Hand-over from this week's visit to an electronics plant. They want a low-profile lifting AMR: a driverless truck that drives under a loaded rack, lifts it and carries it to the line. They will run the machines themselves and pay for every repair. Between all their sites we expect to build 1,000 a year.

Their racks are fixed: 800 mm long, 850 mm wide, taller than a person, underside 250 to 260 mm above the floor, 700 mm clear between the legs. A full rack weighs 300 kg. Its legs must come at least 20 mm off the floor, within 8 s.

- Travel is at 1 m/s, indoors, over 5 degree ramps, 10 mm steps and 30 mm gaps, also loaded. Drinks do get spilt.
- Empty, it has to turn on the spot inside a 1,100 mm circle.
- Standing staff need a 10 inch touch screen, but a conveyor limits height to 1,450 mm. People will lean on whatever stands up: allow 200 N at 1 m height, either way, without tipping.
- Own mass is at most 135 kg, for their lifting table.
- It must work 6 h at an average of 120 W. Their chargers give 54.6 V and 5 A for 48 V packs. A flat battery is changed by hand, without tools, within a minute.
- ISO 3691-4 applies. It must stop when it touches someone, and emergency stops must be in reach at both ends and standing up.
- Their mechanics want to reach the fuses within ten minutes with hand tools.

They will pay about €9,000, so our build cost should stay near €5,000.

We are a sheet-metal and machining shop with a moulding partner. His press takes parts up to about 650 x 500 mm. There is no money for press tools or die-casting dies.

## Design

## Seventeen millimetres under the rack

The rack sets the height. The lowered platform lies at 230 mm and its mat adds 3, which leaves 17 mm under the lowest rack. A lift of 50 mm then takes the legs 33 mm off the floor under the lowest rack and 23 under the highest. The body is 620 mm wide, so 40 mm stays free on each side between the legs.

The screen cannot go under a rack. It stands on a mast at the front, and the robot backs in. Measured forward from the driven axle, the rear edge of the head is at x = 340, so the middle of an 800 mm rack comes about 60 mm behind the axle.

A lidar on the mast would look straight into the rack. Two lidars therefore hang in a slot between 166 and 204 mm height, at opposite ends, below the load. The waist inside the slot hides part of each flank from them.

## Turning, and grip that grows with the load

Two driven wheels in the middle turn the body on the spot in a circle of 985 mm. Wheels at one end would swing the other end far outside 1,100.

Four castors and two wheels on a rigid frame lose their grip on the first uneven floor. Sprung wheels are the usual cure. Loaded, however, the wheels need about 1.0 kN from the chassis, and the empty chassis weighs only 1.06 kN (about 108 kg). A spring that strong would lift it off its front castors.

I use a rocker on each side instead, with the wheel at one end and the front castor at the other. It has no spring. The pivot is at x = 200 and the castor at 363, so the wheel takes 163/363 = 45 % of whatever rests on the pivot.

With the axle at the foot of a 5 degree ramp, the rocker turns about 3.3 degrees against the chassis. Rubber buffers stop it at 3.5.

The pivot's place also decides tipping. A 200 N push at 1 m gives 200 x (1.0 - 0.083) = 183 N m about the pivot. Without ballast the empty chassis would balance 4 mm behind the axle and hold 981 N x 0.204 m = 200 N m. An 8 kg steel bar under the rear castors' beam adds 8 x 9.81 x 0.56 = 44 N m. A pivot further back would give the wheels more load but lose this margin.

## Wheel drives

Loaded, the truck weighs 431 kg. A 5 degree ramp asks 369 N, and rolling about 60 more. On wheels of 83 mm radius that is 18 N m each.

A direct hub motor loses. The 85 mm motor gives 2.4 N m from a 23 mm stack, so 18 N m would need a stack of about 170 mm. With a bought 9:1 planetary set it gives 2.4 x 9 x 0.95 = 20.5 N m, and the gearbox allows 50 for a moment. A 4 N m spring brake on the motor holds 36 N m at the wheel, against 15 on the ramp.

The wheel runs on two 75 x 95 bearings on the drive housing. The gears pass torque through sliding pins and carry no wheel load.

## One screw lifts, four posts guide

The load and platform weigh 3.2 kN. A scissor with 400 mm arms folded to 50 mm height would need eight times that as push. Four corner screws would work, but they need four sets of nuts and bearings, and the cost aim rules them out.

One 25 x 5 ball screw stands in the middle. At 100 rpm it lifts 50 mm in 6 s. A 100 W servo motor drives it through a 15:1 gearbox and two 2:1 belts side by side.

Four 25 mm posts take uneven loads. I allow a load centre 240 mm off the screw: 2.94 kN x 0.24 m = 706 N m. Each post runs in two bushes 93 mm apart, so each bush sees 1.9 kN. At a friction of 0.13, all eight add about 2 kN. The total of 5.2 kN stays under the drive's 6 kN limit. A rubber pad lets the nut find its own line.

The platform plate is 10 mm aluminium and weighs about 12 kg. The same plate in steel would weigh about 34 and break the mass limit.

## Frame and skin without press tools

The frame is laser-cut S235: a 6 mm base plate, two 5 mm ribs, an 8 mm beam for the rear castors with the ballast bar under it, and a turned S355 cross shaft, all welded. The 6 mm top plate is screwed on, so that the lift and electrics can go in first. A pressed pan would have fewer pieces, but needs the tools we cannot buy. Ten posts carry the deck plates above it.

The skin has rounded corners and recesses that bent sheet would follow only in many welded pieces. At 1,000 a year, moulded ABS pays. The skirt would be 905 x 600 in one piece, too big for the press, so it is split into four shells with 3.5 mm walls and 1 degree of draft. The largest moulding, a shoulder cover of 598 x 482, fits. The deck cover, 893 x 588, has to stay whole to shed spills, so it is vacuum formed. A foam strip rings its opening, and four 10 mm drains lead liquid down outside the waist.

## Power and stopping

A pack of 13 cells suits the 54.6 V chargers. It holds 48 V x 15 Ah = 720 Wh and slides out through a hatch in the right side.

Stop buttons sit at the front left corner, in the tail panel and on the mast. A bumper with a ribbon switch wraps each end. All of them go to a bought PL d safety controller, which cuts the drives' torque and lets the brakes fall in.

Most long cables lie in ducts on the ribs. Each wheel motor's leads make a loop ahead of the drive, to a saddle on the base plate, so that they follow the rocker.

## Building and repairing

The order is frame, rockers and castors, lift drive, electrics and battery, top plate with its guides, skin, deck, mast, service lid, and last the lift plate with its mat. Drives, lift and mast are built on the bench.

For the fuses a mechanic takes out eight screws, lifts off the plate, and undoes four more in the service lid. The lift belts are reached from below behind four screws. A worn tyre is changed together with its hub.

## Check against the brief

- Rack fit: met. 233 mm under 250, and 620 mm between 700.
- Lift: met by calculation. 300 kg, 23 mm under the legs at worst, 6 s.
- Speed and ramp: the torque is met, 18 N m against 20.5, also if the changes to come bring the truck to 135 kg. The grip is to be tested. It needs a coefficient of at least 0.37, or about 0.38 at that mass, and more as weight shifts back uphill. How much more must be worked out from the height of the rack's centre, which we have to ask for. At 1 m/s the motors turn at about 1,035 rpm, and their maker must confirm the torque there.
- 30 mm gap: not shown from standstill. An 80 mm castor sinks 3 mm, and the loaded rear pair then needs 1.74 kN x 0.40 = 0.70 kN to climb out, about all that the tyres can give, with nothing left for rolling. Rear castors of 100 mm would need 1.74 kN x 0.314 = 0.55 kN. They must replace these, under a higher beam, and their room is to be worked out.
- 10 mm step: not met from standstill, nor yet at 1 m/s. Loaded, the front castors need about 1.1 kN of push and the rear ones 1.5, and the tyres give about 0.7. Empty, the front pair needs about 0.3 kN and the rear pair, under the ballast, about 0.4, and the tyres give slightly less than 0.3. With a run-up of 0.2 to 0.3 m/s it should cross, which is to be tested. The controller must back a halted truck off by 0.2 m for this run-up, which is still to be programmed. Faster than that, the rockers' reliefs and the rear beam may yield locally. Both must be strengthened for 1 m/s, by a sum still to do.
- Turning circle, empty: met, 985 mm. There is no turntable, so a carried rack turns with the body and sweeps about 1,250 mm.
- Height and screen: met, 1,282 mm and 10.1 inches.
- Push of 200 N: met on the level. Without the ballast there would be 9 % in hand when empty, and with the battery out it would fall just short, as 4.6 kg x 9.81 x 0.45 m = 20 N m are lost. With the ballast the truck holds 244 N m against 183, or 224 with the battery out. Should the chassis come out 7 kg lighter than my sum, 210 are left, still 15 % in hand. Pushed backwards, it tips about the rear castors and holds 1.06 kN x 0.31 m = 330 N m against 200.
- Mass: met as drawn, but open with the changes to come until the truck is weighed. My sum of the pieces is 131 kg with the ballast, under 135. The larger pack adds up to 1.5, which leaves 2.5 kg for the scanners and the stronger rockers. What the beam and its castors gain comes off the ballast.
- Running time: missed as soon as the pack ages. 720 Wh / 120 W = 6.0 h, which only a new, full pack gives. It must grow to 20 Ah: worn to 80 %, 768 Wh last 6.4 h, which a run with the new scanners must confirm. That takes 52 cells of 5 Ah instead of 39. In four rows they fill about 280 of the pack's 325 mm, and the grip takes 30. The pack's maker must work out whether the protection board still fits, or the bay must grow too. Their chargers fit: 13 x 4.2 V = 54.6 V.
- Battery change and fuse access: to be tested.
- ISO 3691-4: not met in stopping at a touch, and to be assessed in the rest. From 1 m/s the loaded truck needs about 0.3 m to stop, while the bumper gives only a few millimetres. The lidars must slow it first, and they are not safety rated. Nothing senses a touch on the mast, on a carried rack or on the sides between the bumpers. Safety-rated scanners that see all round truck and rack must replace the lidars, though they cost more. Wheels and rack leave the slot no more height, so they must sink into the front right and rear left corners, where lights, waist and deck posts make way. Their room above the castors and their view past the rack's legs are still to be checked.
- Emergency stops: met for someone standing in front, on the mast at 1,030 mm, but open at the ends. The buttons there are only 86 and 116 mm above the floor, and behind a carried rack no other is in reach. The buyer must say whether stooping will do; if not, a wireless stop must be added. A carried rack would overhang a button at the rear corner and make it hard to reach. The rear one therefore faces backwards in the tail panel, with its head 7 mm inside the rack's end.
- Spills: to be tested. The wheel wells are open. The deck cover leaves a 1 mm gap round the mast, which a rubber collar closes.
- Cost: not costed. The single lift screw, springless rockers, laser-cut frame and bought castors and gear sets serve it. The safety-rated scanners and the larger pack work against it. Pieces and hours must be priced before release.

Two more weak spots remain. The lift's brake is on the motor, so a single belt would let the platform sink when it broke. Two 9 mm belts therefore run side by side, on 25 mm pulleys that reach down into the base plate's opening. Either can hold the load's pull of 80 N (3.2 kN x 5 mm / 2π = 2.5 N m, on a radius of 32 mm), but one can break unnoticed, so every service looks at both. Releasing the wheel brakes for pushing needs some charge in the battery. A fresh pack cures that, but not a failed converter, so an inlet for outside 24 V must be added.

## What must change before release

The safety-rated scanners, the 20 Ah pack, the stronger rockers and rear beam, the larger rear castors, the automatic run-up and the 24 V inlet are not in the model that follows. All of them hold up its release.

design.py (build123d, millimetres) builds the pieces and their assembly, and ends with product, the parts list, where each made piece names the folder of its shop programs. Part 1 of 4:

FILE: design.py
"""Low-profile lifting AMR for 300 kg. X is forward, Y left, Z up; the origin lies on the floor between the drive wheels."""
import functools
import math

from build123d import *


# Plan of the body
LENGTH, WIDTH, HEIGHT, CHASSIS = 925, 620, 1282, 230
BUMPER_OUT = 10
NOSE_X, SIDE_Y = LENGTH / 2 - BUMPER_OUT, WIDTH / 2 - BUMPER_OUT
BOW_R, CORNER_R = 1200, 130
CORNER_Y = SIDE_Y - CORNER_R
BOW_ANGLE = math.asin(CORNER_Y / (BOW_R - CORNER_R))
CORNER_X = NOSE_X - BOW_R + (BOW_R - CORNER_R) * math.cos(BOW_ANGLE)
SIDES = (-1, 1)
CORNERS = ((1, -1), (-1, 1), (1, 1), (-1, -1))

# Skirt, panels and bumpers
BASE_Z, BASE_TOP = 24, 30
BAND_TOP, BAND_IN, SKIRT_TOP = 47, 2.5, 153
SKIRT_WALL, PANEL_WALL, DRAFT, SEAM = 3.5, 3, 1, 0.5
SKIRT_FLANGE, SKIRT_BEVEL, BAND_BEVEL = 12, 2, 3
ARCH_R, REAR_SEAM_X = 93, -246
NOSE_Z, NOSE_FOOT_Y, NOSE_TOP_Y, LIGHT_Z = 62, 153, 184, 129
NOTCH = [(-88, SKIRT_TOP), (-66, LIGHT_Z), (81, LIGHT_Z), (81, SKIRT_TOP)]  # seen square to a corner
LENS = [(-75, 151, 1.5), (-60, 135, 4), (76, 135, 1.5), (69, 151, 4)]
LIGHT_WALL, LENS_WALL, LENS_RIM, LIGHT_DRAFT = SKIRT_WALL + 0.1, 2.5, 1.5, 0.6
LIGHT_BOSS_U, LIGHT_BOSS_Z, LIGHT_BOARD_R, LIP_Z = 45, 122, 98, 116
LIGHT_BOARD, LIGHT_BOARD_Z, LIGHT_PLUG_Z = (110, 34), 134, 126
CAMERA_Y, CAMERA_Z, CAMERA_X, CAMERA_WINDOW = 96, 131, 440, (48, 16)
CAMERA_BODY, CAMERA_EARS, CAMERA_BOSS = (54, 20, 16), 33, 6
PANEL_BOSSES = [(y, z) for y in (-40, 40) for z in (72, 143)]
PANEL_BRACKET_X, BRACKET_T, PANEL_SCREW_X, PANEL_SCREW_Y = 432, 2, 418, 40
RECESS_R = 1.4  # rounds the inside corners of the panels' recesses
GATE_TAB, PANEL_GATE_X = (14, 9, 2.2), NOSE_X - 6.5  # behind a panel's top edge, under the shoulder's hollow
PANEL_RIB_Y, PANEL_RIB_TOP = 135, 70  # ribs of the shells that back the panels
TAIL_PAD_X, TAIL_Z, CONTACT_Y, TAIL_FITTING_Y = 444, 116, 28, (-85, 85, 62)  # charge socket, power button, brake release
TAIL_STOP = (434, 138)  # seat of the rear stop button, sunk so that its head stays behind the bumper
HATCH_X, HATCH_Z, HATCH_SIZE, HATCH_GAP, HATCH_GROOVE = -260, 94, (130, 86), 1.2, (98, 106)
HINGE_AT, HINGE_H, HINGE_PITCH, HINGE_LEAF_Y, HATCH_SWING = (-304.5, -291.5), 40, 24, -289.7, 99.5
BUMPER_END_X, BUMPER_Z, BUMPER_H, BUMPER_CAP_T, BUMPER_LEAD_Y = 145, 37.5, 19, 3, 80
RAIL_FOOT, RAIL_TONGUE, RAIL_SCREW_X, RAIL_SCREW_Y, RAIL_SCREW_Z = 1.5, (3, 13), (160, 305), (55, 122), 38.5
STOP_Z, STOP_HOLE, STOP_SUNK, CUP_D, CUP_FLANGE, CUP_WALL = 86, 16.2, 10, 38, 52, 2.5  # the buttons stay behind the bumpers
SHELL_SCREWS = {"front": [(172, 276), (280, 276), (424, 100)], "side": [(-125, 276), (-185, 276)], "rear": [(-315, 276), (-424, 100)]}
SHELL_GATES = {"front": (438, 0), "rear": (-438, 0), "right": (-155, -285.5), "left": (-155, 285.5)}
GATE_PAD, GATE_HOLE = (10, 20), 8  # each shell is gated on a pad of its flange, over a hole in the base plate that takes the stub

# Shoulder, scanner slot and deck
SHOULDER_TOP, SHOULDER_LIP, SHOULDER_IN, SHOULDER_WALL = 166, 157, 13, 3
WAIST, WAIST_R, WAIST_TOP, WAIST_SEAM_X, STEP_DRAFT = (720, 490), 100, 203, -32, 4
WAIST_OPENING, WHEEL_NOTCH, WHEEL_DIP = (680, 428, 80), (63, 249), (135, 156, 12.5)  # the dip: half its length, its foot and its slope
WAIST_SCREWS = [(x, y) for x in (90, 215) for y in (-225, 225)]
STAY_X, STAY_Y, STAY_Z = (170, 225, 280), (20, 160), 146  # ribs that back the top edges of skirt and panels
DECK_Z, DECK_TOP, RIM_TOP, RIM_IN, RIM_WIDTH, DECK_WALL, RIM_WALL = 204, 214, 229, 6, 12, 2.5, 2.1
DECK_PLATE_IN, FRONT_DECK_X, REAR_DECK_X, REAR_DECK_Y = 22, 245, -165, 238
DECK_OPENING, SERVICE_OPENING, LID_LAP, LID_T = (486, 436, 12), (338, 78), 14, 2
DAM, DRAIN_D, DRAINS = (8, 3.7), 10, [(x, 262 * s) for x in (-120, 200) for s in SIDES]  # spills stay outside the dam, and drain beside the waist
CORNER_POSTS = [(350 * a, 217 * b) for a, b in CORNERS]
POST_HOLE, DECK_BOLT_HOLE = 23, 15
INNER_POSTS = [(x, y * s) for x, y in ((262, 116), (325, 116), (-300, 55)) for s in SIDES]
DECK_SCREWS = [(x, y * s) for x, y in ((275, 255), (400, 150), (-200, 260), (-400, 150)) for s in SIDES]
LIDAR_X, LIDAR_Y, LIDAR_PITCH, LIDAR_CABLE_Z, LIDAR_NOTCH = 396, -100, (38, 28), 193, 8
GUARD, GUARD_Z, GUARD_PITCH = (62, 24, 2), 201, 44
LIFT_PLATE_T, LIFT_PLATE_IN, MAT_T, MAT_IN, MAT_HOLE = 10, 22, 3, 2, 16

# Mast and head
MAST_X, MAST, MAST_R, MAST_WALL = 400, (50, 90), 20, 3
MAST_SCREW_Y, MAST_SCREW_Z = 15, (246, 320)
FOOT_H, FOOT_BORE, FOOT_BOLTS = 121, 22, [(x, y) for x in (-10, 10) for y in (-26, 26)]
HEAD, HEAD_R, HEAD_TILT, HEAD_BACK, HEAD_FRONT, HEAD_WALL = (262, 180), 14, 30, 26, 34, 2.5
HEAD_X, HEAD_Z, NECK_Z, MAST_STOP_Z = 385, 1188.5, 1085, 1030
STOP_PLATE, STOP_PLATE_PITCH, STOP_NUT_HOLE = (40, 60, 3), 44, 25
HEAD_SCREWS = [(119 * a, 77 * b) for a, b in CORNERS]
NECK_SCREWS, NECK_HOLE_Y, NECK_T = [(x, y) for x in (-17, 17) for y in (-58, -22)], -40, 4
SCREEN, SCREEN_ACTIVE, IMAGE_Y = (229, 149, 5), (218, 136), 81
SCREEN_BOARD_AT, SCREEN_BOARD_Z, SCREEN_BOARD_PITCH, SPEAKER_AT = (45, 35), 11, (90, 60), (-80, 20)

# Frame
TOP_Z, TOP_TOP, TOP_PLATE = 154, 160, (730, 464)
RIB_Y, RIB_T, RIB_FLANGE_Y, RIB_FRONT_X = 110, 5, 138, 400
RIB_SCREWS = [(x, 129 * s) for x in (-345, -215, -90, 60, 215, 345) for s in SIDES]
BEAM_X, BEAM_Y, BEAM_T = (-400, -326), 218, 8
BALLAST = (80, 212, 60)  # 8 kg of flat bar under the beam, against tipping forward
CASTOR_H, CASTOR_D, CASTOR_TRAIL, CASTOR_PITCH, CASTOR_ROOM = 104, 80, 18, 50, 64
FRONT_CASTOR, REAR_CASTOR = (363, 183), (-363, 183)

# Wheels, drives and rockers; a drive's z runs outward from the rocker's inner face
WHEEL_D, RIM_D, COVER_SCREW_R, COVER_SCREW_ANGLE = 166, 142, 55, 46
AXLE_Z = WHEEL_D / 2
ROCKER_Y, ROCKER_T, ROCKER_BEND, PIVOT_X, ROCKER_SWING = 236, 10, 12, 200, 3.5
TYRE_Z, HUB_FACE, DRIVE_PLATE_T = (16, 62), 54, 4
BUFFER_X, BUFFER_D, BUFFER_H, BELLY_Z, PAD_X = (-95, 307), 25, 20, 42, (250, 335)
RELIEF, RELIEF_R, KEEL_Z, KEEL_RUN = (18, 5), 15, 36, 60  # the castor pad's bend relief is round at both ends, and the belly is deeper under it
GEAR_RATIO, GEAR_EFFICIENCY, GEAR_PEAK, MOTOR_RATED = 9, 0.95, 50, 2.4
FLANGE_PCD, SHIELD_PCD, GEAR_PCD, CARRIER_PCD, BRAKE_PCD, ENCODER_PCD = 109, 91.5, 52, 28, 66, 40
CAN_END, SHIELD_END, BRAKE_END, CAP_END, STACK_Z, MOTOR_LEAD_Z = -52, -60, -97, -112, (-38, -15), -43
WHEEL_BEARING_Z, REAR_BEARING_Z, BRAKE_KEY_Z, SUN_FLAT, BOSS_Y, BUSH_FLANGE, END_FLOAT = (16, 34), -56, -72, (4.2, 14), (197, 263), 3.5, 0.5
WAVE_WASHER, CARRIER_GAP, CARRIER_PIN, GEAR_PIN = (23, 27.6, 0.3, 1.4), 0.5, (6, 16), (4, 16)
PIN_PLAY = 0.1  # the dowels are pressed into the gearbox, and slide into reamed holes that much wider

# Lift
STROKE, OVERTRAVEL, LEAD = 50, 1.5, 5
PAN, PAN_T, PAN_DEPTH = (470, 420), 6, 38
PAN_TOP = CHASSIS - LIFT_PLATE_T
PAN_Z = PAN_TOP - PAN_T
PLATE_SCREWS = [(x, y * s) for x, y in ((-205, 100), (-70, 160), (70, 160), (205, 100)) for s in SIDES]
GUIDES, GUIDE_D, SLEEVE_PCD, SLEEVE_FLANGE_TOP, SLEEVE_TOP, DISC_T = [(150 * a, 160 * b) for a, b in CORNERS], 25, 53, 168, 201, 5
GUIDE_BUSH, GUIDE_BUSH_FLANGE = (28, 21.5), (35, 1.5)
POST_FLANGE_D, POST_FLANGE_T, POST_HUB, POST_PCD, POST_SCREW_HOLE, POST_TOP = 64, 8, 36, 52, 7, 228
POST_Z = BASE_TOP + OVERTRAVEL + DISC_T
SLEEVE_Z = POST_Z + STROKE + OVERTRAVEL + GUIDE_BUSH_FLANGE[1]
BRIDGE_X, BRIDGE_Y, BRIDGE_TOP, BRIDGE_T = (-152, 88), (55, 92), 76, 6
BRIDGE_BOLTS = [(x, 77 * s) for x in (-130, -30, 66) for s in SIDES]
BLOCK_PCD, BLOCK_CAP_PCD, THRUST_Z, NUT_Z, NUT_PCD, SCREW_TOP = 86, 58, (79, 107), 130, 51, 226
NUT_ANGLES, CAP_T, LOCK_NUT_H = (0, 45, 135, 180, 225, 315), 4, 9.6
NUT_PAD_T, PAD_PCD, SHOULDER_D, NUT_FLOAT = 4, 53, 8, 1  # the nut finds its own place and tilt under the pan
BELT_PITCH, BELT_TEETH, PULLEY_TEETH, PULLEY_Z, LIFT_MOTOR_X = 5, 75, (40, 20), 36, -111.36  # HTD 5M
PULLEY_FOOT = 26  # the pulleys reach below their shafts, into the base plate's opening
SET_SCREW_Z, KEY_HOLE = PULLEY_Z + 24, 7
LIFT_MOTOR_PCD, SENSOR_TIP_X, SENSOR_X, SENSOR_SCREWS = 70, 38, 58, [(74, -12), (74, 12)]
BELT_OPENING, BELT_COVER_AT, BELT_COVER_LAP, BELT_COVER_T = (196, 84), (-52, 0), 14, 2  # the belt is set and changed from below

# Battery and electrics
BATTERY, BATTERY_X, BATTERY_Z, BATTERY_END_Y, PLUG_L = (96, 325, 78), -250, 52, -282, 18
LATCH, LATCH_Y, LATCH_BITE, LATCH_LIFT, GRIP = (20, 10), -268, 4, 5, (76, 26, 30)
BAY_T, BAY_PLAY, BAY_TOP, SOCKET_Z, SOCKET_PITCH, POLE_X = 2, 0.5, 120, 91, 54, 7
BAY_Y, BAY_HALF = (BATTERY_END_Y, BATTERY_END_Y + BATTERY[1]), BATTERY[0] / 2 + BAY_PLAY + BAY_T
BAY_SCREWS = [(BATTERY_X + x, y) for x in (-30, 30) for y in (-240, 5)]
TRAY_Z, TRAY_T, TRAY_X, TRAY_Y = 105, 3, (145, 397), 94
TRAY_POSTS = [(x, 86 * s) for x in (153, 389) for s in SIDES]
BOARD, BOARD_PITCH, BOARD_T, BOARD_R, BOARD_LIFT = (120, 80), (110, 70), 1.6, 2, 8
POWER_BOARD_AT, CONTROLLER_AT = (275, -50), (275, 50)
DRIVER_AT, DRIVER_PITCH, SAFETY_AT, SAFETY_PITCH, SAFETY_H = [(280, y) for y in (-62, 0, 62)], 112, (150, 0), 98, 36
CONVERTER_AT, CONVERTER_PITCH, CONTACTOR_AT, CONTACTOR_PITCH = (375, 32), 86, (368, -48), 54
COMPUTER_AT, COMPUTER_PITCH, RESISTOR_AT, RESISTOR_PITCH = (-235, 198), (100, 108), (-135, -218), 60
CONTROLLER_PLUGS = {
    name: (44 - 16 * k, y)
    for y, row in ((33, ("supply", "front left light", "rear left light", "computer", "battery")),
                   (-33, ("head", "front right light", "rear right light", "drives", "lift switches", "safety")))
    for k, name in enumerate(row)}
POWER_TERMINALS, PRECHARGE_PLUG = {"battery": (-52, -16), "charger": (-53, 16), "drives": (52, -16), "converter": (53, 16)}, (42, 34)
DUCT, DUCT_WALL, DUCT_Z, SIGNAL_DUCT_X, POWER_DUCT_X, DUCT_OUTLET_X = (25, 40), 1.5, 124, (-318, 130), (-150, 130), (-318, -195)
LANE_PITCH, SADDLE_AT = 6.5, (111, 66)

# Screws; those in metal go in with medium thread-locker
PITCH = {3: 0.5, 4: 0.7, 5: 0.8, 6: 1, 8: 1.25, 10: 1.5, 16: 2}
CLEARANCE = {3: 3.4, 4: 4.5, 5: 5.5, 6: 6.6, 8: 9, 10: 11}
SOCKET_HEAD = {3: 5.5, 4: 7, 5: 8.5, 6: 10, 8: 13, 10: 16}
TAPPING_D, PILOT_D, BOSS_D = 2.9, 2.3, 6.5
UP, DOWN, AHEAD, ASTERN = (0, 0, 1), (0, 0, -1), (1, 0, 0), (-1, 0, 0)
LOW, HIGH = (Align.CENTER, Align.CENTER, Align.MIN), (Align.CENTER, Align.CENTER, Align.MAX)


def slope(angle):
    return math.tan(math.radians(angle))


def at(x, y, z, way=UP, across=None):
    """A place whose z points along way."""
    return Plane((x, y, z), x_dir=across or ((0, 1, 0) if abs(way[0]) > 0.9 else AHEAD), z_dir=way).location


def level(points, z, way=UP):
    return [at(x, y, z, way) for x, y in points]


def ring(pcd, count, start=0, centre=(0, 0)):
    return [(centre[0] + pcd / 2 * math.cos(a), centre[1] + pcd / 2 * math.sin(a)) for a in (math.radians(start + 360 * k / count) for k in range(count))]


def grid(dx, dy, centre=(0, 0)):
    return sorted({(centre[0] + a * dx / 2, centre[1] + b * dy / 2) for a, b in CORNERS})


def both_sides(points):
    return [(x, y * s) for x, y in points for s in SIDES]


def outline(*corners):
    """A face through corners (x, y) or (x, y, radius)."""
    with BuildSketch() as face:
        Polygon(*[c[:2] for c in corners], align=None)
        for c in corners:
            if len(c) > 2:
                fillet(face.vertices().sort_by_distance((c[0], c[1], 0))[0], c[2])
    return face.sketch


def oblong(length, width, radius, centre=(0, 0)):
    with BuildSketch() as face:
        with Locations(centre):
            RectangleRounded(length, width, radius)
    return face.sketch


def bent(path, thickness, radius):
    """The section of a bent sheet whose one face runs along path, with the metal on its left."""
    ways = [(Vector(b) - Vector(a)).normalized() for a, b in zip(path, path[1:])]
    near, far = [], []
    for point, before, after in zip(path, [ways[0], *ways], [*ways, ways[-1]]):
        middle = before + after
        other = Vector(point) + Vector(-middle.Y, middle.X) * (thickness / (1 + before.dot(after)))
        turn = before.cross(after).Z
        radii = [[], []] if abs(turn) < 1e-6 else [[radius + thickness], [radius]][:: 1 if turn > 0 else -1]
        near.append((*point, *radii[0]))
        far.append((other.X, other.Y, *radii[1]))
    return outline(*near, *far[::-1])


def half_section(profile):
    """The points (radius, z) of a turned profile given as (diameter, z) or (diameter, z, chamfer)."""
    corners, points = [Vector(p[0] / 2, p[1]) for p in profile], []
    for k, (p, corner) in enumerate(zip(profile, corners)):
        beside = [corners[k - 1], corners[(k + 1) % len(corners)]]
        points += [corner + (other - corner).normalized() * p[2] for other in beside] if len(p) > 2 else [corner]
    return [(round(p.X, 4), round(p.Y, 4)) for p in points]


def turn(profile, mode=Mode.ADD):
    revolve(Plane.XZ * outline(*half_section(profile)), Axis.Z, mode=mode)


def disc(d, z0, z1, points=((0, 0),), mode=Mode.ADD):
    with Locations(*level(points, z0)):
        Cylinder(d / 2, z1 - z0, align=LOW, mode=mode)


def block(x, y, z, mode=Mode.ADD):
    with Locations((sum(x) / 2, sum(y) / 2, sum(z) / 2)):
        Box(abs(x[1] - x[0]), abs(y[1] - y[0]), abs(z[1] - z[0]), mode=mode)


def drill(d, places, depth):
    """Holes into the faces at places; a tapped hole has its thread's diameter."""
    with Locations(*places):
        Cylinder(d / 2, depth, align=HIGH, mode=Mode.SUBTRACT)


def countersink(size, places, depth):
    """Clearance holes for ISO 10642 heads."""
    drill(CLEARANCE[size], places, depth)
    with Locations(*places):
        Cone(0, 1.12 * size, 1.12 * size, align=HIGH, mode=Mode.SUBTRACT)


def tap_blind(size, places, depth):
    """Threads of that depth in core holes that go three pitches further."""
    core = size - PITCH[size]
    with BuildPart() as hole:
        turn([(0, 0), (size, 0), (size, -depth), (core, -depth), (core, -depth - 3 * PITCH[size]), (0, -depth - 3 * PITCH[size] - 0.3 * core)])
    with Locations(*places):
        add(hole.part, mode=Mode.SUBTRACT)


def ream_blind(d, places, depth):
    """Reamed holes of that depth in drilled ones that go a little further."""
    core = d - 0.2
    with BuildPart() as hole:
        turn([(0, 0), (d, 0), (d, -depth), (core, -depth), (core, -depth - 0.5), (0, -depth - 0.5 - 0.3 * core)])
    with Locations(*places):
        add(hole.part, mode=Mode.SUBTRACT)


def peg(d, places, length, mode=Mode.ADD):
    """Moulded bosses or their cored holes, d across at places and drafted toward the wall behind them."""
    root = d + 2 * length * slope(0.6) * (1 if mode == Mode.ADD else -1)
    with Locations(*places):
        Cone(root / 2, d / 2, length, align=HIGH, mode=mode)


def mirrored(shape, plane=Plane.XZ):
    with BuildPart() as other:
        add(shape)
        mirror(about=plane, mode=Mode.REPLACE)
    return other.part


# ---- Skin ----
def plan(out=0):
    """The body's outline, out beyond the skirt's top edge."""
    r = CORNER_R + out
    x, y = CORNER_X + r * math.cos(BOW_ANGLE), CORNER_Y + r * math.sin(BOW_ANGLE)
    with BuildSketch() as face:
        with BuildLine():
            for s in SIDES:
                Line((-CORNER_X * s, -(SIDE_Y + out) * s), (CORNER_X * s, -(SIDE_Y + out) * s))
                RadiusArc((CORNER_X * s, -(SIDE_Y + out) * s), (x * s, -y * s), -r)
                RadiusArc((x * s, -y * s), (x * s, y * s), -BOW_R - out)
                RadiusArc((x * s, y * s), (CORNER_X * s, (SIDE_Y + out) * s), -r)
        make_face()
    return face.sketch


def bow_x(y, out):
    return NOSE_X - BOW_R + math.sqrt((BOW_R + out) ** 2 - y**2)


def stack(*rows, mode=Mode.ADD):
    """A body with straight flanks through rows of (outline, z)."""
    loft([Pos(0, 0, z) * face for face, z in rows], ruled=True, mode=mode)


@functools.cache
def drum(out=0, z0=0, z1=200):
    """The room inside the skirt's drafted face, moved out."""
    with BuildPart() as body:
        stack(*[(plan(out - (SKIRT_TOP - z) * slope(DRAFT)), z) for z in (z0, z1)])
    return body.part


def corner_plane(a=1, b=-1, radius=0):
    """A plane square to a corner's diagonal, radius out from the corner's centre; its y is the height."""
    way = Vector(a, b).normalized()
    return Plane(Vector(a * CORNER_X, b * CORNER_Y) + way * radius, x_dir=(-way.Y, way.X, 0), z_dir=way)


def corner_prism(corners, grow=0, a=1, b=-1, draft=0, length=90):
    with BuildSketch() as face:
        add(outline(*[(-a * b * c[0], *c[1:]) for c in corners]))
        if grow:
            offset(amount=grow, kind=Kind.INTERSECTION)
    with BuildPart() as prism:
        extrude(corner_plane(a, b, 85 if draft else 60) * face.sketch, 50 if draft else length, taper=draft)
    return prism.part


def nose_outline(grow=0):
    """The dip of the skirt between the lights."""
    half = [(NOSE_FOOT_Y + grow, NOSE_Z - grow, 14 + grow), (NOSE_TOP_Y + grow, LIGHT_Z - grow, 20 - grow), (NOSE_TOP_Y + 30, LIGHT_Z - grow), (NOSE_TOP_Y + 30, SKIRT_TOP + 10)]
    return outline(*half, *[(-y, *rest) for y, *rest in half[::-1]])


def arch_cutter(side):
    """A wheel's arch, with the bevel of its edge."""
    face = SIDE_Y - (SKIRT_TOP - AXLE_Z) * slope(DRAFT) - ROCKER_Y
    with BuildPart() as cutter:
        turn([(0, 0), (2 * ARCH_R, 0), (2 * ARCH_R, face - 1.5), (2 * ARCH_R + 10, face + 3.5), (2 * ARCH_R + 10, 200), (0, 200)])
    return at(0, side * ROCKER_Y, AXLE_Z, (0, side, 0)) * cutter.part


def hatch_cutter(grow=0):
    with BuildPart() as cutter:
        extrude(Plane.XZ.offset(SIDE_Y - 30) * oblong(HATCH_SIZE[0] + 2 * grow, HATCH_SIZE[1] + 2 * grow, 8 + grow, (HATCH_X, HATCH_Z)), 160)
    return cutter.part


@functools.cache
def skirt_body(bevel=0):
    """The room inside the skirt's face, with the bevel above the bumper's band and one at the top."""
    rows = [(BASE_TOP, BAND_IN), (BAND_TOP, BAND_IN), (BAND_TOP + BAND_BEVEL, 0), *[(SKIRT_TOP - bevel, 0)] * bool(bevel), (SKIRT_TOP, bevel)]
    with BuildPart() as body:
        stack(*[(plan(-(SKIRT_TOP - z) * slope(DRAFT) - inset), z) for z, inset in rows])
    return body.part


@functools.cache
def skirt_room():
    with BuildPart() as room:
        add(drum(-SKIRT_WALL, BAND_TOP + SKIRT_WALL, 200))
        add(drum(-BAND_IN - SKIRT_WALL, BASE_TOP + SKIRT_WALL, BAND_TOP + SKIRT_WALL))
    return room.part


def light_notch(end=110):
    """The skirt's notch for a light, which runs on into the dip of the panel."""
    return [(NOTCH[0][0] - 11, SKIRT_TOP + 12), (*NOTCH[1], 8), (end, LIGHT_Z), (end, SKIRT_TOP + 12)]


def bevel_strip(end=110):
    return [(NOTCH[1][0] + 4, LIGHT_Z - SKIRT_BEVEL), (end, LIGHT_Z - SKIRT_BEVEL), (end, LIGHT_Z + 1), (NOTCH[1][0] + 1, LIGHT_Z + 1)]


def notch_bevel(a, b):
    """What the bevel takes off the skirt's edge under a light."""
    with BuildPart() as wedge:
        add(corner_prism(bevel_strip(), 0, a, b))
        stack(*[(plan(-(SKIRT_TOP - z) * slope(DRAFT) - inset), z) for z, inset in ((LIGHT_Z - SKIRT_BEVEL - 1, -1), (LIGHT_Z + 1, SKIRT_BEVEL + 1))], mode=Mode.SUBTRACT)
    return wedge.part


@functools.cache
def skirt():
    """The silver band round the body, from which the four shells are cut."""
    screws = both_sides(sum(SHELL_SCREWS.values(), []))
    with BuildSketch() as floor_opening:
        add(plan(-SKIRT_FLANGE))
        for x, y in screws:
            with Locations((x, y)):
                RectangleRounded(*((36, 20) if abs(y) < CORNER_Y else (20, 36)), 6, mode=Mode.SUBTRACT)
        for x, y in SHELL_GATES.values():
            with Locations((x, y)):
                RectangleRounded(*GATE_PAD, 2, rotation=90 * (abs(y) > CORNER_Y), mode=Mode.SUBTRACT)
    with BuildPart() as band:
        add(skirt_body(SKIRT_BEVEL))
        add(skirt_room(), mode=Mode.SUBTRACT)
        extrude(Pos(0, 0, BASE_TOP) * floor_opening.sketch, SKIRT_WALL, mode=Mode.SUBTRACT)
        for a, b in CORNERS:
            add(corner_prism(light_notch(), 0, a, b), mode=Mode.SUBTRACT)
            add(notch_bevel(a, b), mode=Mode.SUBTRACT)
        for s in SIDES:
            extrude(Plane.YZ.offset(s * (NOSE_X - 45)) * nose_outline(), s * 60, mode=Mode.SUBTRACT)
            add(arch_cutter(s), mode=Mode.SUBTRACT)
        add(hatch_cutter(), mode=Mode.SUBTRACT)
        with BuildPart():
            with BuildSketch(Plane.XY.offset(BASE_TOP + 3)), GridLocations(2 * bow_x(PANEL_RIB_Y, -8.9), 2 * PANEL_RIB_Y, 2, 2):
                Rectangle(8, 2.4)
            extrude(amount=PANEL_RIB_TOP - BASE_TOP - 3, taper=0.6)
            add(drum(-PANEL_WALL), mode=Mode.INTERSECT)
        drill(CLEARANCE[4], level(screws, BASE_TOP + SKIRT_WALL), SKIRT_WALL)
    return band.part


def shell(x, y):
    with BuildPart() as piece:
        add(skirt())
        block(x, y, (0, CHASSIS), Mode.INTERSECT)
    return piece.part


def stop_place(a=1, b=1):
    """Where a stop button's axis leaves the skirt."""
    return corner_plane(a, b, CORNER_R - (SKIRT_TOP - STOP_Z) * slope(DRAFT)).location * Pos(0, STOP_Z, 0)


def rail_screws(end):
    """Places on the inner face of the bumper's band, which point into the body."""
    out = -BAND_IN - SKIRT_WALL - (SKIRT_TOP - RAIL_SCREW_Z) * slope(DRAFT)
    sides = [(x, s * (SIDE_Y + out), 0, s) for x in RAIL_SCREW_X for s in SIDES]
    bow = [(bow_x(y, out), s * y, math.sqrt(1 - (y / (BOW_R + out)) ** 2), s * y / (BOW_R + out)) for y in RAIL_SCREW_Y for s in SIDES]
    return [at(end * x, y, RAIL_SCREW_Z, (-end * u, -v, slope(DRAFT)), (v, -end * u, 0)) for x, y, u, v in sides + bow]


def rail_holes(end):
    drill(CLEARANCE[4], [p * Pos(0, 0, 0.5) for p in rail_screws(end)], SKIRT_WALL + 1)


def bumper_lead(end):
    return at(end * (NOSE_X - 6), end * BUMPER_LEAD_Y, BUMPER_Z, (end, 0, 0))


def front_blank():
    return shell((0, LENGTH), (-WIDTH, WIDTH))


def rear_blank():
    return shell((-LENGTH, REAR_SEAM_X - SEAM), (-WIDTH, WIDTH))


def make_front_shell():
    with BuildPart() as front:
        add(front_blank())
        drill(CUP_D, [stop_place(1, 1) * Pos(0, 0, 1)], 8)
        rail_holes(1)
        drill(4, [bumper_lead(1)], 9)
    return front.part


def make_rear_shell():
    with BuildPart() as rear:
        add(rear_blank())
        rail_holes(-1)
        drill(4, [bumper_lead(-1)], 9)
    return rear.part


SIDE_SEAM = Plane((REAR_SEAM_X - 0.2, 0, BASE_TOP), z_dir=(1, 0, -slope(0.6)))  # the seam is drafted


def side_blank(side):
    with BuildPart() as piece:
        add(shell((REAR_SEAM_X - 1, 0), (0, side * WIDTH)))
        split(bisect_by=SIDE_SEAM)
    return piece.part


def side_shell(side):
    with BuildPart() as piece:
        add(side_blank(side))
        rail_holes(-1)
    return piece.part


def make_right_side_shell():
    return side_shell(-1)


def make_left_side_shell():
    return side_shell(1)


def behind_skirt(depth):
    """The room that far behind the skirt's face, as a stop cup sees it."""
    return stop_place().inverse() * drum(-depth, BAND_TOP, SKIRT_TOP)


CUP_BORE = [(0, -STOP_SUNK), (CUP_D - 1, -STOP_SUNK, 1), (CUP_D, 0), (0, 0)]


def make_stop_cup():
    """Cemented behind the skirt; it sinks a stop button."""
    with BuildPart() as cup:
        turn([(0, -12), (CUP_FLANGE - 1, -12), (CUP_FLANGE, 0), (0, 0)])
        add(behind_skirt(SKIRT_WALL + CUP_WALL), mode=Mode.SUBTRACT)
        turn([(0, -STOP_SUNK - PANEL_WALL), (CUP_D - 1 + 2 * CUP_WALL, -STOP_SUNK - PANEL_WALL, 1.5), (CUP_D + 2 * CUP_WALL, 0), (0, 0)])
        add(behind_skirt(SKIRT_WALL), mode=Mode.INTERSECT)
        turn(CUP_BORE, Mode.SUBTRACT)
        drill(STOP_HOLE, [at(0, 0, -STOP_SUNK)], PANEL_WALL)
    return cup.part


def scoop(rows, wall=0):
    """A funnel along x through rows of (x, y, z, width, height, radius), or the wall behind it."""
    with BuildPart() as funnel:
        loft([Plane.YZ.offset(x - wall) * oblong(w + wall, h + wall / 2, r + wall / 4, (y, z)) for x, y, z, w, h, r in rows], ruled=True)
        fillet(funnel.faces().sort_by(Axis.X)[0].edges(), RECESS_R)
    return funnel.part


CAMERA_SCOOPS = [[(CAMERA_X, s * CAMERA_Y, CAMERA_Z, 54, 21, 10), (CAMERA_X + 13, s * (CAMERA_Y + 26), CAMERA_Z, 146, 46, 22)] for s in SIDES]
TAIL_SCOOPS = [[(TAIL_PAD_X, 0, TAIL_Z, 204, 36, 10), (TAIL_PAD_X + 12, 0, TAIL_Z, 228, 56, 18)],
               [(*TAIL_STOP, TAIL_Z, 30, 30, 10), (TAIL_STOP[0] + 16, TAIL_STOP[1], TAIL_Z, 52, 52, 19)]]


def end_panel(scoops):
    """The dark panel in the skirt's dip, with its recesses and the bosses for its bracket."""
    bosses = [at(PANEL_BRACKET_X, y, z, ASTERN) for y, z in PANEL_BOSSES]
    with BuildPart() as room:
        add(drum(-PANEL_WALL))
        add([scoop(rows, PANEL_WALL) for rows in scoops], mode=Mode.SUBTRACT)
        fillet([edge for face in room.faces() for mouth in face.inner_wires() for edge in mouth.edges()], RECESS_R)
    with BuildPart() as panel:
        extrude(Plane.YZ.offset(NOSE_X - 36) * nose_outline(-SEAM), 50)
        block((0, LENGTH), (-NOSE_TOP_Y, NOSE_TOP_Y), (0, SKIRT_TOP), Mode.INTERSECT)
        add(drum(), mode=Mode.INTERSECT)
        add(room.part, mode=Mode.SUBTRACT)
        add([scoop(rows) for rows in scoops], mode=Mode.SUBTRACT)
        add([corner_prism(NOTCH, SEAM, 1, s) for s in SIDES], mode=Mode.SUBTRACT)
        peg(BOSS_D - 0.5, bosses, NOSE_X - PANEL_BRACKET_X - PANEL_WALL - 0.3)
        peg(PILOT_D, bosses, 16, Mode.SUBTRACT)
        width, reach, thickness = GATE_TAB
        extrude(Pos(0, 0, SKIRT_TOP) * outline((NOSE_X - reach, 1 - width / 2, 2), (NOSE_X - 1, -width / 2), (NOSE_X - 1, width / 2), (NOSE_X - reach, width / 2 - 1, 2)), thickness, dir=DOWN)
    return panel.part


def make_nose_panel():
    bosses = [at(CAMERA_X - PANEL_WALL - CAMERA_BOSS, s * CAMERA_Y + e * CAMERA_EARS, CAMERA_Z, ASTERN) for s in SIDES for e in SIDES]
    with BuildPart() as nose:
        add(end_panel(CAMERA_SCOOPS))
        with BuildPart():
            peg(BOSS_D - 1, bosses, CAMERA_BOSS + 6)
            add([scoop(rows, PANEL_WALL / 2) for rows in CAMERA_SCOOPS], mode=Mode.SUBTRACT)
        for boss in bosses:
            peg(PILOT_D, [boss], CAMERA_BOSS + (2 if abs(boss.position.Y) > CAMERA_Y else 4.5), Mode.SUBTRACT)
        for s in SIDES:
            extrude(Plane.YZ.offset(CAMERA_X) * oblong(CAMERA_WINDOW[0] + 0.4, CAMERA_WINDOW[1] + 0.4, 8, (s * CAMERA_Y, CAMERA_Z)), -PANEL_WALL, mode=Mode.SUBTRACT)
    return nose.part


def make_tail_panel():
    with BuildPart() as tail:
        add(end_panel(TAIL_SCOOPS))
        drill(CLEARANCE[6], [at(TAIL_PAD_X, s * CONTACT_Y, TAIL_Z, AHEAD) for s in SIDES], PANEL_WALL)
        drill(STOP_HOLE, [at(TAIL_PAD_X, -y, TAIL_Z, AHEAD) for y in TAIL_FITTING_Y] + [at(*TAIL_STOP, TAIL_Z, AHEAD)], PANEL_WALL)
    return tail.part


def light_bosses(a=1, b=-1):
    return [corner_plane(a, b, LIGHT_BOARD_R).location * Location((s * LIGHT_BOSS_U, LIGHT_BOSS_Z, 0), (180, 0, 0)) for s in SIDES]


def lens_prism(grow=0, side=-1):
    return corner_prism(LENS, grow, 1, side, LIGHT_DRAFT)


@functools.cache
def make_right_light_housing():
    """The dark frame of a corner light; its lip is cemented behind the skirt and carries the LED board."""
    with BuildPart() as lip:
        add(corner_prism([(-55, LIP_Z, 3), (55, LIP_Z, 3), (55, LIGHT_Z + 4), (-55, LIGHT_Z + 4)]))
        add(drum(-LIGHT_WALL - 2.5), mode=Mode.SUBTRACT)
        peg(BOSS_D - 0.5, light_bosses(), 21)
        add(drum(-LIGHT_WALL), mode=Mode.INTERSECT)
        peg(PILOT_D, light_bosses(), 16.5, Mode.SUBTRACT)
    with BuildPart() as housing:
        add(corner_prism([(NOTCH[0][0] + SEAM, SKIRT_TOP), (NOTCH[1][0] + SEAM, LIGHT_Z + SEAM, 8), (NOTCH[2][0], LIGHT_Z + SEAM), NOTCH[3]], draft=LIGHT_DRAFT))
        add(drum(), mode=Mode.INTERSECT)
        add(drum(-LIGHT_WALL), mode=Mode.SUBTRACT)
        add(lens_prism(0.2), mode=Mode.SUBTRACT)
        add(lip.part)
    return housing.part


def make_left_light_housing():
    return mirrored(make_right_light_housing())


@functools.cache
def make_right_light_lens():
    with BuildPart() as lens:
        add(lens_prism())
        add(drum(), mode=Mode.INTERSECT)
        with BuildPart():
            add(lens_prism(LENS_RIM))
            add(drum(-LIGHT_WALL), mode=Mode.INTERSECT)
        add(drum(-LIGHT_WALL - LENS_RIM), mode=Mode.SUBTRACT)
        with BuildPart(mode=Mode.SUBTRACT):
            add(lens_prism(-LENS_WALL))
            add(drum(-LENS_WALL), mode=Mode.INTERSECT)
    return lens.part


def make_left_light_lens():
    return mirrored(make_right_light_lens())


HINGE_Z = [HATCH_Z + s * HINGE_PITCH / 2 for s in SIDES]
HATCH_BOSSES = [at(HINGE_AT[0] + 14, HINGE_LEAF_Y, z, (0, 1, 0)) for z in HINGE_Z]
HINGE_SCREWS = [at(HINGE_AT[0], HINGE_AT[1] + 15, z, ASTERN) for z in HINGE_Z]


def make_battery_hatch():
    """A push on its rear edge swings it out; a friction hinge holds it open or shut."""
    groove_z, groove_l = HATCH_GROOVE
    with BuildPart() as hatch:
        add(hatch_cutter(-HATCH_GAP))
        add(drum(), mode=Mode.INTERSECT)
        add(drum(-PANEL_WALL), mode=Mode.SUBTRACT)
        with BuildPart():  # the hinge's bosses, and a rib that shuts on the bay's wall
            peg(BOSS_D - 0.5, HATCH_BOSSES, 8)
            extrude(Plane.XZ.offset(SIDE_Y) * oblong(2.2, 50, 1, (BATTERY_X + BAY_HALF - BAY_T / 2, HATCH_Z - 4)), -(SIDE_Y + BAY_Y[0]), taper=1)
            add(drum(-1), mode=Mode.INTERSECT)
        peg(PILOT_D, HATCH_BOSSES, 7.6, Mode.SUBTRACT)
        with BuildPart(mode=Mode.SUBTRACT):
            extrude(Plane.XZ.offset(SIDE_Y - 4) * oblong(groove_l + 10, 1.8, 0.8, (HATCH_X + (groove_l - HATCH_SIZE[0] - 10) / 2, groove_z)), 5, taper=-3)
            add(drum(-1.2), mode=Mode.SUBTRACT)
    return hatch.part


BUMPER_BACK = -BAND_IN - (SKIRT_TOP - BAND_TOP) * slope(DRAFT)
STRIP_SIZE = (4, 8)  # ribbon switch, thick and high
RAIL_FACE = BUMPER_BACK + RAIL_FOOT
TONGUE_FACE = RAIL_FACE + RAIL_TONGUE[0]
STRIP_FACE = TONGUE_FACE + STRIP_SIZE[0]


def along_bumper(section, end_x):
    """A section, given out from the skirt's line and up, swept round the front."""
    x, y = CORNER_X + CORNER_R * math.cos(BOW_ANGLE), CORNER_Y + CORNER_R * math.sin(BOW_ANGLE)
    with BuildPart() as rail:
        with BuildLine() as path:
            Line((end_x, -SIDE_Y), (CORNER_X, -SIDE_Y))
            RadiusArc((CORNER_X, -SIDE_Y), (x, -y), -CORNER_R)
            RadiusArc((x, -y), (x, y), -BOW_R)
            RadiusArc((x, y), (CORNER_X, SIDE_Y), -CORNER_R)
            Line((CORNER_X, SIDE_Y), (end_x, SIDE_Y))
        sweep(Plane((end_x, -SIDE_Y, BUMPER_Z), x_dir=(0, -1, 0), z_dir=ASTERN) * section, path.wire())
    return rail.part


def bumper_band(out0, out1, height):
    return outline((out0, -height / 2), (out1, -height / 2), (out1, height / 2), (out0, height / 2))


def rail_section():
    """A foot that lies on the skirt's drafted band, and a tongue for the bumper's lips."""
    half = [(RAIL_FACE, BUMPER_H / 2), (RAIL_FACE, RAIL_TONGUE[1] / 2), (TONGUE_FACE, RAIL_TONGUE[1] / 2)]
    return [(BUMPER_BACK, BUMPER_H / 2), *half, *[(out, -up) for out, up in half[::-1]], (BUMPER_BACK - BUMPER_H * slope(DRAFT), -BUMPER_H / 2)]


def make_bumper_rail():
    with BuildPart() as rail:
        add(along_bumper(outline(*rail_section()), BUMPER_END_X))
        drill(4, rail_screws(1), SKIRT_WALL + 6)
        drill(4, [bumper_lead(1) * Pos(0, 0, 5)], 10)
    return rail.part


def bumper_section(back):
    return outline((back, -BUMPER_H / 2), (BUMPER_OUT, -BUMPER_H / 2, 9), (BUMPER_OUT, BUMPER_H / 2, 9), (back, BUMPER_H / 2))


def make_bumper_cap():
    """Shuts an end of a bumper."""
    with BuildPart() as cap:
        extrude(bumper_section(BUMPER_BACK), BUMPER_CAP_T)
    return cap.part


def make_bumper():
    """Of 40 Shore A; its lips are bonded round the rail's tongue, and give so that a push of 75 N works the ribbon switch."""
    with BuildPart() as bumper:
        add(along_bumper(bumper_section(RAIL_FACE), BUMPER_END_X))
        add(along_bumper(bumper_band(RAIL_FACE, STRIP_FACE, RAIL_TONGUE[1]), BUMPER_END_X), mode=Mode.SUBTRACT)
    return bumper.part


def make_bumper_switch():
    return along_bumper(bumper_band(TONGUE_FACE, STRIP_FACE, STRIP_SIZE[1]), BUMPER_END_X + 1)


def waist(inset):
    return oblong(WAIST[0] - 2 * inset, WAIST[1] - 2 * inset, WAIST_R - inset)


def rim_at(part, z, wire=0):
    """The edges of the outer (0) or inner (1) rim of the level face at z."""
    face = [f for f in part.faces().filter_by(Plane.XY) if abs(f.center().Z - z) < 1e-3][0]
    return [face.outer_wire(), *face.inner_wires()][wire].edges()


def wheel_dip(side, wall=0):
    """The facet that lowers the shoulder round a wheel, or the one wall under it."""
    half, foot, angle = WHEEL_DIP
    foot, half, run = foot - wall / math.cos(math.radians(angle)), half + wall / 4, SIDE_Y - 1 - WHEEL_NOTCH[1] - 3
    with BuildPart() as dip:
        face = Plane.XZ.offset(-side * (SIDE_Y - 1)) * outline((-half, foot), (half, foot), (half + 24, foot + 12), (-half - 24, foot + 12))
        extrude(face, run / math.cos(math.radians(angle)), dir=(0, -side, slope(angle)))
    return dip.part


@functools.cache
def shoulder_body(wall=0, foot=SKIRT_TOP):
    """The stepped body that both shoulder covers enclose, wall inside their face."""
    rise = math.atan2(SHOULDER_TOP - SHOULDER_LIP, SHOULDER_IN)
    lip, ledge, top = SHOULDER_LIP - wall * math.tan(math.pi / 4 - rise / 2), SHOULDER_TOP - wall, WAIST_TOP - wall
    with BuildPart() as body:
        stack((plan(-1 - wall + (lip - foot) * slope(STEP_DRAFT)), foot), (plan(-1 - wall), lip), (plan(-1 - SHOULDER_IN - wall * math.tan(rise / 2)), ledge))
        stack((waist(wall - wall * slope(STEP_DRAFT)), ledge), (waist(wall + (top - SHOULDER_TOP) * slope(STEP_DRAFT)), top))
        fillet(rim_at(body.part, top), 5 - wall)
        fillet(rim_at(body.part, ledge, 1), 2.5 + wall)
        add([wheel_dip(s, wall) for s in SIDES], mode=Mode.SUBTRACT)
    return body.part


def shoulder_cuts():
    """The waist's opening, the wheel notches and the seams, in plan."""
    with BuildSketch() as cuts:
        RectangleRounded(*WAIST_OPENING)
        for s in SIDES:
            add(oblong(2 * WHEEL_NOTCH[0], 80, 6, (0, s * (WHEEL_NOTCH[1] + 40))))
            add(outline((-100, 0), (-s * WAIST_SEAM_X + 1.5, 0), (-s * WAIST_SEAM_X + 1.5, s * WIDTH), (-100, s * WIDTH)))
    return cuts.sketch


def lidar_notch():
    """Open above, so that the lidar's lead comes away with the deck."""
    with BuildPart() as notch:
        extrude(Pos(0, 0, LIDAR_CABLE_Z - LIDAR_NOTCH / 2) * oblong(32, LIDAR_NOTCH, 2, (WAIST[0] / 2 - 10, LIDAR_Y)), 20, taper=-3)
    return notch.part


def make_shoulder_cover():
    with BuildPart() as cover:
        add(shoulder_body())
        add(shoulder_body(SHOULDER_WALL, SKIRT_TOP - 1), mode=Mode.SUBTRACT)
        with BuildPart():
            with BuildSketch(Plane.XY.offset(SHOULDER_TOP)):
                with Locations(*both_sides([(x, SIDE_Y - 8) for x in STAY_X])):
                    Rectangle(2, 9)
                with Locations(*both_sides([(bow_x(y, -7.7), y) for y in STAY_Y])):
                    Rectangle(9, 2)
            extrude(amount=STAY_Z - SHOULDER_TOP, taper=0.6)
            add(shoulder_body(SHOULDER_WALL / 2, STAY_Z - 1), mode=Mode.INTERSECT)
        block((-LENGTH, -90), (-WIDTH, WIDTH), (0, CHASSIS), Mode.SUBTRACT)
        extrude(shoulder_cuts(), CHASSIS, mode=Mode.SUBTRACT)
        drill(POST_HOLE, level([p for p in CORNER_POSTS if p[0] > 0], SHOULDER_TOP + 1), 5)
        drill(CLEARANCE[4], level(WAIST_SCREWS, WAIST_TOP), SHOULDER_WALL)
        add(lidar_notch(), mode=Mode.SUBTRACT)
    return cover.part


DECK_FLOOR_IN = RIM_IN + RIM_WIDTH + 8


def deck_rim(wall=0, radius=4, foot=DECK_TOP, flank=None):
    """The section of the deck's raised rim, out from the skirt's line and up, or of the room wall under its face."""
    top, floor = RIM_TOP - wall, DECK_TOP + (0 if wall else DECK_WALL)
    edge = lambda z: -RIM_IN - (flank or wall) - (z - DECK_TOP) * slope(STEP_DRAFT)
    well = lambda z: -RIM_IN - RIM_WIDTH + (flank or wall) - (RIM_TOP - z) * slope(STEP_DRAFT)
    return outline((edge(foot), foot), (edge(top), top, radius - wall), (well(top), top, radius - wall), (well(floor), floor, 3 + wall), (-DECK_FLOOR_IN, floor), (-DECK_FLOOR_IN, foot))


def round_the_body(section):
    with BuildPart() as rail:
        sweep(Plane((-CORNER_X, -SIDE_Y, 0), x_dir=(0, -1, 0), z_dir=ASTERN) * section, plan().wire())
    return rail.part


def mast_outline(grow=0, x=MAST_X):
    return oblong(MAST[0] + 2 * grow, MAST[1] + 2 * grow, MAST_R + grow, (x, 0))


def deck_opening(grow=0):
    """The way of the lift pan, and the service lid's place ahead of it."""
    (x, y), r = (DECK_OPENING[0] / 2 + grow, DECK_OPENING[1] / 2 + grow), DECK_OPENING[2] + grow
    lid_x, lid_y = (v + LID_LAP + 2 + grow for v in SERVICE_OPENING)
    half = [(-x, y, r), (x, y, r), (x, lid_y, 14 - grow), (lid_x, lid_y, 6 + grow)]
    return outline(*half, *[(a, -b, c) for a, b, c in half[::-1]])


def make_deck_dam():  # drawn as the lift plate presses it
    with BuildPart() as dam:
        extrude(Pos(0, 0, PAN_TOP) * (deck_opening(DAM[0] + 1) - deck_opening(1)), -DAM[1])
    return dam.part


def make_mast_collar():
    """Cut from rubber sheet; it shuts the gap between deck cover and mast."""
    with BuildPart() as collar:
        extrude(Pos(0, 0, DECK_TOP + DECK_WALL) * (mast_outline(4) - mast_outline()), 10)
    return collar.part


LID_SCREWS = both_sides([(x, SERVICE_OPENING[1] + LID_LAP / 2) for x in (FRONT_DECK_X + 12, SERVICE_OPENING[0])])


def make_service_lid():
    """Over the fuses and plugs; the lift plate comes off to reach it."""
    x0, x1 = FRONT_DECK_X, SERVICE_OPENING[0] + LID_LAP
    with BuildPart() as lid:
        extrude(Pos(0, 0, DECK_TOP) * oblong(x1 - x0, 2 * (SERVICE_OPENING[1] + LID_LAP), 6, ((x0 + x1) / 2, 0)), LID_T)
        drill(CLEARANCE[3], level(LID_SCREWS, DECK_TOP + LID_T), LID_T)
    return lid.part


def make_deck_cover():
    with BuildPart() as cover:
        add(round_the_body(deck_rim() - deck_rim(RIM_WALL, foot=DECK_TOP - 5)))
        extrude(Pos(0, 0, DECK_TOP) * plan(1 - DECK_FLOOR_IN), DECK_WALL)
        for opening in (deck_opening(), mast_outline(1)):
            extrude(opening, CHASSIS, mode=Mode.SUBTRACT)
        drill(CLEARANCE[3], level(DECK_SCREWS, DECK_TOP + DECK_WALL), DECK_WALL)
        drill(DECK_BOLT_HOLE, level(CORNER_POSTS + INNER_POSTS, DECK_TOP + DECK_WALL), DECK_WALL)  # the deck comes off as one
        drill(DRAIN_D, level(DRAINS, DECK_TOP + DECK_WALL), DECK_WALL)
    return cover.part


def lift_outline(inset=0):
    with BuildSketch() as face:
        add(plan(-LIFT_PLATE_IN - inset))
        add(oblong(2 * MAST[0] + 2 * inset, MAST[1] + 12 + 2 * inset, MAST_R + inset, (MAST_X + MAST[0] / 2 - 6, 0)), mode=Mode.SUBTRACT)
        fillet([v for v in face.vertices() if v.X > MAST_X and abs(v.Y) < MAST[1]], 6)
    return face.sketch


def make_lift_plate():
    with BuildPart() as plate:
        extrude(Pos(0, 0, PAN_TOP) * lift_outline(), LIFT_PLATE_T)
        countersink(6, level(PLATE_SCREWS, CHASSIS), LIFT_PLATE_T)
        drill(POST_FLANGE_D + 2, level(GUIDES, CHASSIS), LIFT_PLATE_T)
        drill(PAD_PCD + 19, [at(0, 0, CHASSIS)], LIFT_PLATE_T)
    return plate.part

def make_deck_mat():
    with BuildPart() as mat:
        extrude(lift_outline(MAT_IN), MAT_T)
        drill(MAT_HOLE, level(PLATE_SCREWS, MAT_T), MAT_T)
    return mat.part


def lidar_screws(end):
    return grid(*LIDAR_PITCH, (end * LIDAR_X, end * LIDAR_Y))


def guard_place(end):
    """On a flat in a deck plate's edge; its y is the height."""
    out = -DECK_PLATE_IN - 0.5
    way = Vector(bow_x(LIDAR_Y, out) - NOSE_X + BOW_R, LIDAR_Y).normalized() * end
    return at(end * bow_x(LIDAR_Y, out), end * LIDAR_Y, GUARD_Z, tuple(way), (-way.Y, way.X, 0))


GUARD_HOLES = ring(GUARD_PITCH, 2, 0, (0, (DECK_Z + DECK_TOP) / 2 - GUARD_Z))


def make_lidar_guard():
    """Shields the lidar's body, above its beam."""
    with BuildPart() as guard:
        extrude(oblong(*GUARD[:2], 2), GUARD[2])
        drill(CLEARANCE[3], level(GUARD_HOLES, GUARD[2]), GUARD[2])
    return guard.part


def deck_plate(end, face):
    t = DECK_TOP - DECK_Z
    with BuildPart() as plate:
        extrude(Pos(0, 0, DECK_Z) * face, t)
        countersink(6, level([p for p in CORNER_POSTS + INNER_POSTS if p[0] * end > 0], DECK_TOP), t)
        drill(3, level([p for p in DECK_SCREWS + LID_SCREWS if p[0] * end > 0] + lidar_screws(end), DECK_TOP), t)
        with Locations(guard_place(end)):
            Box(2 * GUARD[0], 2 * GUARD[1], 2, align=LOW, mode=Mode.SUBTRACT)
        tap_blind(3, [guard_place(end) * p for p in level(GUARD_HOLES, 0)], 7)
    return plate.part


def make_front_deck_plate():
    with BuildSketch() as face:
        add(plan(-DECK_PLATE_IN))
        split(bisect_by=Plane.YZ.offset(FRONT_DECK_X))
        add(oblong(2 * SERVICE_OPENING[0], 2 * SERVICE_OPENING[1], 15), mode=Mode.SUBTRACT)
        add(oblong(110, FOOT_BORE, 10, (MAST_X - 44, 0)), mode=Mode.SUBTRACT)  # way of the mast's cables
    with BuildPart() as plate:
        add(deck_plate(1, face.sketch))
        countersink(8, level([(MAST_X + x, y) for x, y in FOOT_BOLTS], DECK_Z, DOWN), DECK_TOP - DECK_Z)
    return plate.part


def make_rear_deck_plate():
    with BuildSketch() as face:
        add(plan(-DECK_PLATE_IN))
        split(bisect_by=Plane.YZ.offset(REAR_DECK_X), keep=Keep.BOTTOM)
        RectangleRounded(2 * FRONT_DECK_X, 2 * REAR_DECK_Y, 15, mode=Mode.SUBTRACT)
    return deck_plate(-1, face.sketch)


POST_H = DECK_Z - TOP_TOP
DECK_POST, DECK_POST_THREAD = [(0, 0), (22, 0, 0.5), (22, 8), (17, POST_H, 0.5), (0, POST_H)], 12


def make_deck_post():
    with BuildPart() as post:
        turn(DECK_POST)
        tap_blind(6, [at(0, 0, POST_H), at(0, 0, 0, DOWN)], DECK_POST_THREAD)
    return post.part


COVER_CROWN, COVER_KNEE, COVER_BLEND, COVER_WALL, COVER_RIM = 69, 46, 150, 2.5, ((RIM_D - 0.6) / 2, TYRE_Z[1] - 2)
COVER_SEAT, COVER_WELL = HUB_FACE + DRIVE_PLATE_T, 7
COVER_SCREWS = ring(2 * COVER_SCREW_R, 5, COVER_SCREW_ANGLE)


def cover_dome(wall=0):
    """The room under the wheel cover's face, or wall further in."""
    r, foot = COVER_RIM[0] - wall, COVER_RIM[1]
    with BuildPart() as dome:
        section = outline((0, COVER_CROWN - wall), (COVER_KNEE - wall / 8, COVER_CROWN - wall, COVER_BLEND - wall), (r - 0.2, foot + 3 - 0.8 * wall), (r, foot), (r, HUB_FACE), (0, HUB_FACE))
        revolve(Plane.XZ * section, Axis.Z)
    return dome.part


def make_wheel_cover():
    with BuildPart() as cover:
        add(cover_dome())
        add(cover_dome(COVER_WALL), mode=Mode.SUBTRACT)
        disc(RIM_D, HUB_FACE, COVER_RIM[1], mode=Mode.SUBTRACT)
        peg(10, level(COVER_SCREWS, COVER_SEAT, DOWN), 9)
        add(cover_dome(), mode=Mode.INTERSECT)
        peg(COVER_WELL, level(COVER_SCREWS, 70), 70 - COVER_SEAT - 2.5, Mode.SUBTRACT)
        drill(CLEARANCE[3], level(COVER_SCREWS, 70), 15)
    return cover.part


def make_tyre():
    with BuildPart() as tyre:
        revolve(Plane.XZ * outline((RIM_D / 2, TYRE_Z[0]), (AXLE_Z, TYRE_Z[0], 6), (AXLE_Z, TYRE_Z[1], 6), (RIM_D / 2, TYRE_Z[1])), Axis.Z)
    return tyre.part


TILT = math.radians(HEAD_TILT)
HEAD_PLANE = Plane((HEAD_X, 0, HEAD_Z), x_dir=(0, 1, 0), z_dir=(math.cos(TILT), 0, math.sin(TILT)))
MAST_FRONT = MAST_X + MAST[0] / 2
FOOT_SCREWS = [at(MAST_X + e * MAST[0] / 2, s * MAST_SCREW_Y, z, (e, 0, 0)) for e in SIDES for s in SIDES for z in MAST_SCREW_Z]
NECK_FRONT_SCREWS = [at(MAST_FRONT, s * MAST_SCREW_Y, NECK_Z, AHEAD) for s in SIDES]
MAST_STOP = at(MAST_FRONT, 0, MAST_STOP_Z, AHEAD)
STOP_PLATE_HOLES = ring(STOP_PLATE_PITCH, 2, 90)
STOP_PLATE_SCREWS = [MAST_STOP * p for p in level(STOP_PLATE_HOLES, 0)]


def make_mast():
    with BuildPart() as mast:
        with BuildSketch(Plane.XY.offset(DECK_TOP)):
            add(mast_outline())
            add(mast_outline(-MAST_WALL), mode=Mode.SUBTRACT)
        extrude(amount=HEIGHT - DECK_TOP)
        split(bisect_by=HEAD_PLANE, keep=Keep.BOTTOM)
        drill(CLEARANCE[4], FOOT_SCREWS + NECK_FRONT_SCREWS + STOP_PLATE_SCREWS, MAST_WALL)
        drill(STOP_NUT_HOLE, [MAST_STOP], MAST_WALL)
    return mast.part


def make_stop_plate():
    """Takes the mast's stop button on the bench, and is screwed on from outside."""
    with BuildPart() as plate:
        extrude(oblong(*STOP_PLATE[:2], 8), STOP_PLATE[2])
        drill(STOP_HOLE, [at(0, 0, STOP_PLATE[2])], STOP_PLATE[2])
        drill(CLEARANCE[4], level(STOP_PLATE_HOLES, STOP_PLATE[2]), STOP_PLATE[2])
    return plate.part


def head_body(z0, z1, wall=0):
    """The head between two heights of its own frame; it is widest at the seam of its halves."""
    inset = lambda z: wall + abs(z - HEAD_BACK) * slope(2)
    with BuildPart() as body:
        stack(*[(oblong(HEAD[0] - 2 * inset(z), HEAD[1] - 2 * inset(z), HEAD_R - inset(z)), z) for z in (z0, z1)])
        fillet(rim_at(body.part, max(z0, z1, key=inset)), 4 - wall)
    return body.part


HEAD_CAMERA_Z = HEAD_WALL + CAMERA_BODY[1] / 2 + 1.5


def head_window():
    with BuildPart() as window:
        extrude(Plane.XZ.offset(HEAD[1] / 2 - 8) * oblong(CAMERA_WINDOW[0] + 0.4, CAMERA_WINDOW[1] + 0.4, 8, (0, HEAD_CAMERA_Z)), 80)
    return window.part


def make_head_back():
    board = grid(*SCREEN_BOARD_PITCH, SCREEN_BOARD_AT)
    with BuildPart() as back:
        add(head_body(0, HEAD_BACK))
        add(head_body(HEAD_WALL, HEAD_BACK, HEAD_WALL), mode=Mode.SUBTRACT)
        peg(10, level(HEAD_SCREWS, HEAD_BACK - 6), HEAD_BACK - 7)
        peg(6.5, level(HEAD_SCREWS, 0, DOWN), HEAD_BACK - 8.5, Mode.SUBTRACT)
        drill(3.2, level(HEAD_SCREWS, HEAD_BACK), HEAD_BACK)
        peg(BOSS_D - 0.5, level(board, SCREEN_BOARD_Z), SCREEN_BOARD_Z - 1)
        peg(PILOT_D, level(board, SCREEN_BOARD_Z), SCREEN_BOARD_Z - 2, Mode.SUBTRACT)
        drill(CLEARANCE[4], level(NECK_SCREWS, HEAD_WALL), HEAD_WALL)
        drill(20, [at(0, NECK_HOLE_Y, HEAD_WALL)], HEAD_WALL)
        for k in range(-3, 4):  # speaker slots
            extrude(oblong(2 * math.sqrt(20**2 - (5 * k) ** 2), 2, 0.9, (SPEAKER_AT[0], SPEAKER_AT[1] + 5 * k)), HEAD_WALL, mode=Mode.SUBTRACT)
        add(head_window(), mode=Mode.SUBTRACT)
    return back.part
